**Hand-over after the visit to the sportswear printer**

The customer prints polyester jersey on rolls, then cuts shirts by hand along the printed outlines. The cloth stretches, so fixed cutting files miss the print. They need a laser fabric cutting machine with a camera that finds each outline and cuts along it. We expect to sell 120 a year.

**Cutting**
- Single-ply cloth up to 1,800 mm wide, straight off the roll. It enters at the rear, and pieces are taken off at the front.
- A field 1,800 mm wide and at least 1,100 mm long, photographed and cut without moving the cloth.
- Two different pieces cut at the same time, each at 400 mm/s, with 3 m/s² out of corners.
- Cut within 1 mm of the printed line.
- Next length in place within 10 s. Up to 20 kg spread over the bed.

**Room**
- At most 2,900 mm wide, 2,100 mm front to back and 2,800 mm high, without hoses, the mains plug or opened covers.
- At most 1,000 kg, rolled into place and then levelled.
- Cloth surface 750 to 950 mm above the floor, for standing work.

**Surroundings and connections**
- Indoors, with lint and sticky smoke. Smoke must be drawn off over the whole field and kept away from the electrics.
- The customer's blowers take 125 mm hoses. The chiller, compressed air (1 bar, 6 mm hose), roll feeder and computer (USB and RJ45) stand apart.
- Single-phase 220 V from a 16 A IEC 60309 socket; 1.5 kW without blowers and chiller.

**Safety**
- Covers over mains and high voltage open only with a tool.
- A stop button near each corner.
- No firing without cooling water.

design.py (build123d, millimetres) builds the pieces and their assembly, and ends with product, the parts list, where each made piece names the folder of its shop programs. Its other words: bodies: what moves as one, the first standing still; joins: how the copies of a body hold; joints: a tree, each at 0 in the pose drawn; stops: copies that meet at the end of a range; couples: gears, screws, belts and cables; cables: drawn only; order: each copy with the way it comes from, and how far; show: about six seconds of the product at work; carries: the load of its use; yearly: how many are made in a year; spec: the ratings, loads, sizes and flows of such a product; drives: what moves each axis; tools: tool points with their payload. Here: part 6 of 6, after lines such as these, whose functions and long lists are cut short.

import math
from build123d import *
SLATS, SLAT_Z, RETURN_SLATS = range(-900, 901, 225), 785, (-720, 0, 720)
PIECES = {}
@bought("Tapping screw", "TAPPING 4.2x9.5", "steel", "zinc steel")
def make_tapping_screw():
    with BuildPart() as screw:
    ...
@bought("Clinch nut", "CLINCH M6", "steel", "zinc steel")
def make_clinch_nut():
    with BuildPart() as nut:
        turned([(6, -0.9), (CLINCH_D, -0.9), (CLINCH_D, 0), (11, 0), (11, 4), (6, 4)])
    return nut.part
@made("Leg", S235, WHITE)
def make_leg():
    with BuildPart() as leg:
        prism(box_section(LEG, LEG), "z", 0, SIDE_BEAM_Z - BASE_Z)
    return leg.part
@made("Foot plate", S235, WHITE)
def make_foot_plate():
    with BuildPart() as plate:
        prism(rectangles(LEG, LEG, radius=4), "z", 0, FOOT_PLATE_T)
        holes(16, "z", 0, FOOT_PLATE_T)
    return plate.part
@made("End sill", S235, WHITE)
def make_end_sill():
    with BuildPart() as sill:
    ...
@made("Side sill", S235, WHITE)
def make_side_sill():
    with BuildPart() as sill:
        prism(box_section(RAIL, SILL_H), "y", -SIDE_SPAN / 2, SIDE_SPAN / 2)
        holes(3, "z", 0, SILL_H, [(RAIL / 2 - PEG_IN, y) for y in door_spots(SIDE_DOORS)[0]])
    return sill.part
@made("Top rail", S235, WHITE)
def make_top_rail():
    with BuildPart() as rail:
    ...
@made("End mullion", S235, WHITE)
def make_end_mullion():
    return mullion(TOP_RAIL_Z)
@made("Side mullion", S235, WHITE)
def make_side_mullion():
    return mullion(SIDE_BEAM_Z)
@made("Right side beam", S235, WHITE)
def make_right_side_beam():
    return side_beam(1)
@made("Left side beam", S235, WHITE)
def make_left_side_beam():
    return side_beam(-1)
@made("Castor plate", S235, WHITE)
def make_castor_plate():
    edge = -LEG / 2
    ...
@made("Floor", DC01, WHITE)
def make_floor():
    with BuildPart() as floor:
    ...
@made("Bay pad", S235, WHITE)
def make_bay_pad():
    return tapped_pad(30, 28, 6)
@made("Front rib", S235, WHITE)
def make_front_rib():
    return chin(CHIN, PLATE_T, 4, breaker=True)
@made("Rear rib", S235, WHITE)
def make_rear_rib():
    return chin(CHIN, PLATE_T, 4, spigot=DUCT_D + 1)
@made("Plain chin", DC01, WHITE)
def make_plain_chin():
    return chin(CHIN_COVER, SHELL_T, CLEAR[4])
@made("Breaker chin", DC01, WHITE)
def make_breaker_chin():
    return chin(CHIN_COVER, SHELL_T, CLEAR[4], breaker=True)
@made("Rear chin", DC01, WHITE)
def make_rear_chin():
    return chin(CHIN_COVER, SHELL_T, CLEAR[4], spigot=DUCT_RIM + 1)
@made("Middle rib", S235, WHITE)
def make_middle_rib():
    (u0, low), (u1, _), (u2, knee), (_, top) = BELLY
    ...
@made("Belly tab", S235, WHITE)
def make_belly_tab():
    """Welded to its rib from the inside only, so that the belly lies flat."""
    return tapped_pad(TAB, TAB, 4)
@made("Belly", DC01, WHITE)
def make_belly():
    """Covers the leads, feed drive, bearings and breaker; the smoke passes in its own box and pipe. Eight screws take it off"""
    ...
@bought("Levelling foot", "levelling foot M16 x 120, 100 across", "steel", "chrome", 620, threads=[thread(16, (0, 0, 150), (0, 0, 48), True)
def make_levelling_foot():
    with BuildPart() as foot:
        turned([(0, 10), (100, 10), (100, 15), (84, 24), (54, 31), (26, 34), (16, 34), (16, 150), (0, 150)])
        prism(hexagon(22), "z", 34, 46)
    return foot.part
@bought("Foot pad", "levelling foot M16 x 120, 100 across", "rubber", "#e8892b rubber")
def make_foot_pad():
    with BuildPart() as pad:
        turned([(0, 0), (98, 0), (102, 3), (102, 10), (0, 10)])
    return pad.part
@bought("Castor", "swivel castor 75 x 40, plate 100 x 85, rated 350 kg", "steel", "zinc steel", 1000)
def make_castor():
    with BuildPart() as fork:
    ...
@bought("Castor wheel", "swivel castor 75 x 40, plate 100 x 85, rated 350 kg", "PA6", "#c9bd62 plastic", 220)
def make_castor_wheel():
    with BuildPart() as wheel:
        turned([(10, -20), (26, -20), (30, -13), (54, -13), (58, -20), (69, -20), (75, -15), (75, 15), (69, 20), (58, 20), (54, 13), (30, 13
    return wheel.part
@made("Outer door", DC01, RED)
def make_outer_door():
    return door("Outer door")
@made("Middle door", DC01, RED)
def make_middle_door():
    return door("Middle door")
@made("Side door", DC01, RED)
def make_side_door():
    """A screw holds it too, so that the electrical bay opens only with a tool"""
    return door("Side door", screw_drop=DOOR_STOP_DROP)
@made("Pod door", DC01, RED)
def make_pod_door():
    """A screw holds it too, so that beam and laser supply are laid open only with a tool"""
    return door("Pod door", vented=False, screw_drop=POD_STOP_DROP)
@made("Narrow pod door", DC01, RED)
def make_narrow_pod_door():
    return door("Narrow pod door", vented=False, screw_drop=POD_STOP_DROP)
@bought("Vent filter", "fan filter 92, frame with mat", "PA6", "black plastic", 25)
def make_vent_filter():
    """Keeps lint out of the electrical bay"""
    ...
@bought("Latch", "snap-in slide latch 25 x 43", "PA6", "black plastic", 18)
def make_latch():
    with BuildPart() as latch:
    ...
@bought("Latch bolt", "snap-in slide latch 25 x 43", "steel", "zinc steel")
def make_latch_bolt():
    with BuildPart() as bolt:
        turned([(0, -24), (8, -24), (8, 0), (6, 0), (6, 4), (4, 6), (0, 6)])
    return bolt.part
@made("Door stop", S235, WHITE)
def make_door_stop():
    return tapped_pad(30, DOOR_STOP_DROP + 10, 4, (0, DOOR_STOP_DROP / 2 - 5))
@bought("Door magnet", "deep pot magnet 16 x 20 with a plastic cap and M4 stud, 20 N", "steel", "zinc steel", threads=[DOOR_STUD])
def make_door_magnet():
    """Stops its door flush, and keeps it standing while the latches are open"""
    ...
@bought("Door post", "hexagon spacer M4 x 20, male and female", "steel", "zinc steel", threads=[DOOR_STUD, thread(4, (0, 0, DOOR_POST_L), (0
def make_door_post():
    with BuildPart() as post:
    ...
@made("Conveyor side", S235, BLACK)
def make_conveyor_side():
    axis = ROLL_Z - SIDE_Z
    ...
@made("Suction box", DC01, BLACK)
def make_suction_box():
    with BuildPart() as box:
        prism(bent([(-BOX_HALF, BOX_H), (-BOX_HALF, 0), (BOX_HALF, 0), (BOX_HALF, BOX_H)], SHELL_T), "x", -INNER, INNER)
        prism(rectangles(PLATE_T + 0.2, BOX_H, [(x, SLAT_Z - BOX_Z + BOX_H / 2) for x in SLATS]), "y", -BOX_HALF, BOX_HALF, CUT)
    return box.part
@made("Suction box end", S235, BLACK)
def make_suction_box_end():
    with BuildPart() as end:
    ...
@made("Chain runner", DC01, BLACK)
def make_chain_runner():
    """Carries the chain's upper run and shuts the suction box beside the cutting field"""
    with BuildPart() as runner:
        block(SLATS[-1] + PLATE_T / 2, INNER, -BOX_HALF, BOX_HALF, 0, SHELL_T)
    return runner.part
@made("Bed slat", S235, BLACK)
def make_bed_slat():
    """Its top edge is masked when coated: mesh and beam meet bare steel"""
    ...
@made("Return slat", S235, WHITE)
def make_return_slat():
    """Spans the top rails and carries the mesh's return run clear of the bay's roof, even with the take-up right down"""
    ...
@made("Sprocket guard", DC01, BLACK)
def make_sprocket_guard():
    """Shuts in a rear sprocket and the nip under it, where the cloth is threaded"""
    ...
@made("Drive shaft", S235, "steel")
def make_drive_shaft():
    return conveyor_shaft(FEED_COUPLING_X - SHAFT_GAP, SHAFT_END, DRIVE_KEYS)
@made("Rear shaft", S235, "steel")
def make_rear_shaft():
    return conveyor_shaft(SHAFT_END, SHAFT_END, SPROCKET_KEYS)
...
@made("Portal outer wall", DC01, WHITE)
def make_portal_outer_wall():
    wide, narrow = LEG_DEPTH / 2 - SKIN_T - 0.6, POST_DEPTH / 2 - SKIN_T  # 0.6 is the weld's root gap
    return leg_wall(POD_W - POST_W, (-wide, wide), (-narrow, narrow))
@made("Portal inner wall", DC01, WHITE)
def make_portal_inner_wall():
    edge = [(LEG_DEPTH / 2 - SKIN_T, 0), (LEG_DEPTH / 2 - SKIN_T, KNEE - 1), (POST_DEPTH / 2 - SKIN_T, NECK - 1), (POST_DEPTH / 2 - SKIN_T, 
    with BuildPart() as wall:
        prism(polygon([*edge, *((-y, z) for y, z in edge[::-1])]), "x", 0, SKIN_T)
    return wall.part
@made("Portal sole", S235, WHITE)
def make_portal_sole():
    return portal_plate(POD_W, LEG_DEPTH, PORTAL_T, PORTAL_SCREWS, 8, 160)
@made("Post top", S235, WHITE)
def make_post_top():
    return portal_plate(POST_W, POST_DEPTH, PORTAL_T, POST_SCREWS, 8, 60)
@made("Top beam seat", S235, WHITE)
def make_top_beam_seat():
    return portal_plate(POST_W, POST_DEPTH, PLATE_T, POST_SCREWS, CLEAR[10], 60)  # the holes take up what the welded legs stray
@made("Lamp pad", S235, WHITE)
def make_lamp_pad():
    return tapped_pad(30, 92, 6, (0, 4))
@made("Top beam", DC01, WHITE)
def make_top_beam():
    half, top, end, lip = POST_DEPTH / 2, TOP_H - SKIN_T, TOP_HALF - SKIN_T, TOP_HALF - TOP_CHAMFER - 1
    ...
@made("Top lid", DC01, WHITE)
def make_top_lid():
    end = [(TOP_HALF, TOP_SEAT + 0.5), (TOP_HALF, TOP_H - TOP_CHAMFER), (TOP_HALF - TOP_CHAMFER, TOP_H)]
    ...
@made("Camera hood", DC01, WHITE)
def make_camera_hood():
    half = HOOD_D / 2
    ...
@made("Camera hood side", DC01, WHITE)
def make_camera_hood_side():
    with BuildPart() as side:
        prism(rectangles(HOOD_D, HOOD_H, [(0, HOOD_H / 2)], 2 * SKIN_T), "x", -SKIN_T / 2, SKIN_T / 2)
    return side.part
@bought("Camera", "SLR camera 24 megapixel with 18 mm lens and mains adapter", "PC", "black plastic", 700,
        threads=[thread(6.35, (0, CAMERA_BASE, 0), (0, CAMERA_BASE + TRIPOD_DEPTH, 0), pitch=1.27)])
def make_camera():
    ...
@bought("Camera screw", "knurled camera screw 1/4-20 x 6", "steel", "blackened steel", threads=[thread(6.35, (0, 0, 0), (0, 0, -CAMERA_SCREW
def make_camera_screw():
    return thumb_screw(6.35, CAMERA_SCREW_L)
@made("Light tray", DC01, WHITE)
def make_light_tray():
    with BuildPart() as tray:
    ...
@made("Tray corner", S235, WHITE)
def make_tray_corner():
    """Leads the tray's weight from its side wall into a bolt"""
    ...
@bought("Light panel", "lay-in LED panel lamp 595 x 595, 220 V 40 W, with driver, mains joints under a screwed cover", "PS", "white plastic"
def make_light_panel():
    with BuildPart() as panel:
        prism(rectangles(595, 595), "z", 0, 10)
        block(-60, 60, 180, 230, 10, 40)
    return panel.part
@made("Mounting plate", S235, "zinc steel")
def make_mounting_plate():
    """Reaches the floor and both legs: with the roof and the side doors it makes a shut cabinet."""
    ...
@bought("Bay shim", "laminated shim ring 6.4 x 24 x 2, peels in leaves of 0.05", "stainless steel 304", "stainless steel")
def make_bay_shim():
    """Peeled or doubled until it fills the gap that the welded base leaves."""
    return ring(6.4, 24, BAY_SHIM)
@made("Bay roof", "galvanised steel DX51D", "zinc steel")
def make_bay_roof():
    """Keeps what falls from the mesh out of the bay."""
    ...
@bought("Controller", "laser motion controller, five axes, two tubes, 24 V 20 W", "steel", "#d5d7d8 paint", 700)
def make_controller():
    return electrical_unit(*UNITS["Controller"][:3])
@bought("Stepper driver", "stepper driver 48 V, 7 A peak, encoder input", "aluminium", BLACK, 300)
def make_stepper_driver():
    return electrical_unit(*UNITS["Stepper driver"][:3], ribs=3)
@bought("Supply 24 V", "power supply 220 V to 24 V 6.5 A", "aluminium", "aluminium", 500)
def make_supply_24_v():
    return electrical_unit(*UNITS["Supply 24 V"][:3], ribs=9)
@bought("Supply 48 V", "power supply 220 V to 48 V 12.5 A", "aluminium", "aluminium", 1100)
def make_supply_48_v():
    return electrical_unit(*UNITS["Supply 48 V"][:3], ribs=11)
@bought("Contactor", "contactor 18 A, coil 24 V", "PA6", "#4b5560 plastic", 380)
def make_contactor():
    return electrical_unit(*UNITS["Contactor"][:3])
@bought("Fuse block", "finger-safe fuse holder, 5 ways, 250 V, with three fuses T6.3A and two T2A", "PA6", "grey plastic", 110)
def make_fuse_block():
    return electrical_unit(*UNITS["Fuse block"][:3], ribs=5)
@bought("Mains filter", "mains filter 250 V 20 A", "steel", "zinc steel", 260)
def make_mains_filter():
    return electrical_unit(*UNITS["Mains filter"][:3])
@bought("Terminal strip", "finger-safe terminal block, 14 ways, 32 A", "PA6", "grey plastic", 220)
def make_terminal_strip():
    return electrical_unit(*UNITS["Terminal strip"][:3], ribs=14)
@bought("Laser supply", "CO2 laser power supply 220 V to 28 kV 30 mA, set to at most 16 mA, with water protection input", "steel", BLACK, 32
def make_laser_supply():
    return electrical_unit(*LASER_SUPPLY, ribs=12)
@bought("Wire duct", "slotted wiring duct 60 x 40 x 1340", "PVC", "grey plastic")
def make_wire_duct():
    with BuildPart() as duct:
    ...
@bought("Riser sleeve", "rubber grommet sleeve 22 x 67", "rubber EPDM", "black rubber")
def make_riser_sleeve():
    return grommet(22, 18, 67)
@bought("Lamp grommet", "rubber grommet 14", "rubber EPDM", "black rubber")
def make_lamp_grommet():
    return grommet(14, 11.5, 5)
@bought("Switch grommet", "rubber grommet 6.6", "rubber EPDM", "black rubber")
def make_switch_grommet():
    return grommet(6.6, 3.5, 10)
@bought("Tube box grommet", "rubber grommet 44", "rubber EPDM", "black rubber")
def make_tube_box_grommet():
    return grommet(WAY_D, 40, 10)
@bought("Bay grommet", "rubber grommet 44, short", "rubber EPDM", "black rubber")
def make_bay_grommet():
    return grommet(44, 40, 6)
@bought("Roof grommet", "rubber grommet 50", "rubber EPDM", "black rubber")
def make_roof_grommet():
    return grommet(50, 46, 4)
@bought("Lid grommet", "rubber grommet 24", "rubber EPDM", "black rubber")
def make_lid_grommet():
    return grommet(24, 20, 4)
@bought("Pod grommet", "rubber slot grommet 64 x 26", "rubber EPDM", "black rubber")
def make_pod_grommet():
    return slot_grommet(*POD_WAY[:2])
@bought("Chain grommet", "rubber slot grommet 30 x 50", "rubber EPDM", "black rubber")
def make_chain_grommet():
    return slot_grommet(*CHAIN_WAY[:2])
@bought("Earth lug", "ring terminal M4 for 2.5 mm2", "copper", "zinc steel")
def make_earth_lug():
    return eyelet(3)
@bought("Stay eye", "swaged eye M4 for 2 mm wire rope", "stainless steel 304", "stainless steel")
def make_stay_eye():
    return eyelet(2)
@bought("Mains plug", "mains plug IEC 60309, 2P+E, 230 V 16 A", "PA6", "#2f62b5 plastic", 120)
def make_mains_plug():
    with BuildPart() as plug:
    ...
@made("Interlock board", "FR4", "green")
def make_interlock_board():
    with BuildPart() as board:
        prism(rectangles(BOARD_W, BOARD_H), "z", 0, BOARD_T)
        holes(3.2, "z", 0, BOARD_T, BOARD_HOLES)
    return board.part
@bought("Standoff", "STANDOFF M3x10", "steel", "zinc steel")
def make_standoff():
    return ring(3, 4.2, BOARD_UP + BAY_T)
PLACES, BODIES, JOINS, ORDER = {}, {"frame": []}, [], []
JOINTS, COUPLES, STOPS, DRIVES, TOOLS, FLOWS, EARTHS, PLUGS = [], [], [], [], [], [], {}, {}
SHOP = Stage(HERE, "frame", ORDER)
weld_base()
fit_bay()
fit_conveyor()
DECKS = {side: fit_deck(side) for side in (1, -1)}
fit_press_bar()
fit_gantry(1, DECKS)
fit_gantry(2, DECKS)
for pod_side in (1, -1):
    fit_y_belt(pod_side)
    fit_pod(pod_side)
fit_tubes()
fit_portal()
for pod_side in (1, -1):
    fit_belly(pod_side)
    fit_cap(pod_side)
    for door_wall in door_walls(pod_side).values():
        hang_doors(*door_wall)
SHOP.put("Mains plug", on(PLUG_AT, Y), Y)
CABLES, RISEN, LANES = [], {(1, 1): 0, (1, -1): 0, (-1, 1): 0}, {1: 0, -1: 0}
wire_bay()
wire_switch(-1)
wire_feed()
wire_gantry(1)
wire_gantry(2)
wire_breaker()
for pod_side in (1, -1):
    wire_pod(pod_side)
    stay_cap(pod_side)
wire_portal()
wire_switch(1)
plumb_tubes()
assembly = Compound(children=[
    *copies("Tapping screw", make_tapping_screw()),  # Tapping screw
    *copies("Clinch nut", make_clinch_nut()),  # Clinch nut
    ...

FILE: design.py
product = {
    "name": "Camera laser fabric cutter, two gantries, 1800 wide",
    "yearly": 120,
    "pieces": PIECES,
    "bodies": BODIES,
    "joins": JOINS,
    "joints": sorted(JOINTS, key=lambda joint: (joint["on"] != "frame", joint["on"].startswith("head"))),
    "stops": STOPS,
    "couples": COUPLES,
    "drives": DRIVES,
    "tools": TOOLS,
    # 220 V, 16 A, in 1.5 mm2: plug, breaker, terminal strip, filter, and on to the fuse block, both straight and through
    #   the contactor. With the breaker off nothing in the bay is live. Blowers, chiller and air pump stand apart.
    # Straight, on T2A each: the 24 V supply, and the portal's switches (red: four light panels; green: the camera).
    # Behind the contactor, on T6.3A each: the 48 V supply and both laser supplies.
    # Earth: from the terminal strip to studs on mounting plate, base, breaker bracket and both pods, and on to caps, tube box and top beam.
    # 48 V, 12.5 A: five drivers of 7 A. Drivers 1 and 2: Y and X motor of gantry 1 (4 A, encoder pairs in the same
    #   cable), through the left Y chain. Drivers 3 and 4: gantry 2, through the right one. Driver 5: feed motor, 6 A.
    # 24 V, 6.5 A: controller (display, four home switches, two air valves, firing signals) and interlock board.
    # Interlock board: the four stop buttons in series hold relay K1, which holds the contactor and needs a restart from
    #   the controller; the flow switch in the water's return holds K2, which lets the controller fire, and K3, whose two
    #   contacts release the laser supplies' water protection inputs. The firing signals pass over the board into the
    #   same leads. No axis has a brake.
    # 28 kV to strike, at most 16 mA: each laser supply to its tube's anode, and back from the cathode through a meter.
    #   Signal leads keep 100 from the anodes' leads.
    # Data: a computer that stands apart reads the camera at the USB socket and sends paths to the controller by the RJ45 socket.
    "cables": CABLES,
    "order": ORDER,
    "show": [
        {"light": True, "seconds": 0.5},
        {"move": {"feed": 720}, "seconds": 1.5, "steady": True},
        {"move": {"x1": -700, "y1": -250, "x2": -500, "y2": 150}, "seconds": 1.5},
        {"move": {"x1": -700, "y1": 400, "x2": -500, "y2": -300}, "seconds": 1},
        {"move": {"x1": -150, "y1": 300, "x2": 100, "y2": -250}, "seconds": 1},
        {"move": {"x1": -150, "y1": -250, "x2": 600, "y2": 350}, "seconds": 1},
        {"move": {"x1": 0, "y1": 0, "x2": 0, "y2": 0}, "seconds": 1},
    ],
    "carries": [{"on": [f"Bed slat-{k + 1}" for k in range(len(SLATS))], "newtons": 200}],
    "spec": {"grams": 800000, "volts": 220, "watts": 1500, "flows": FLOWS},
}
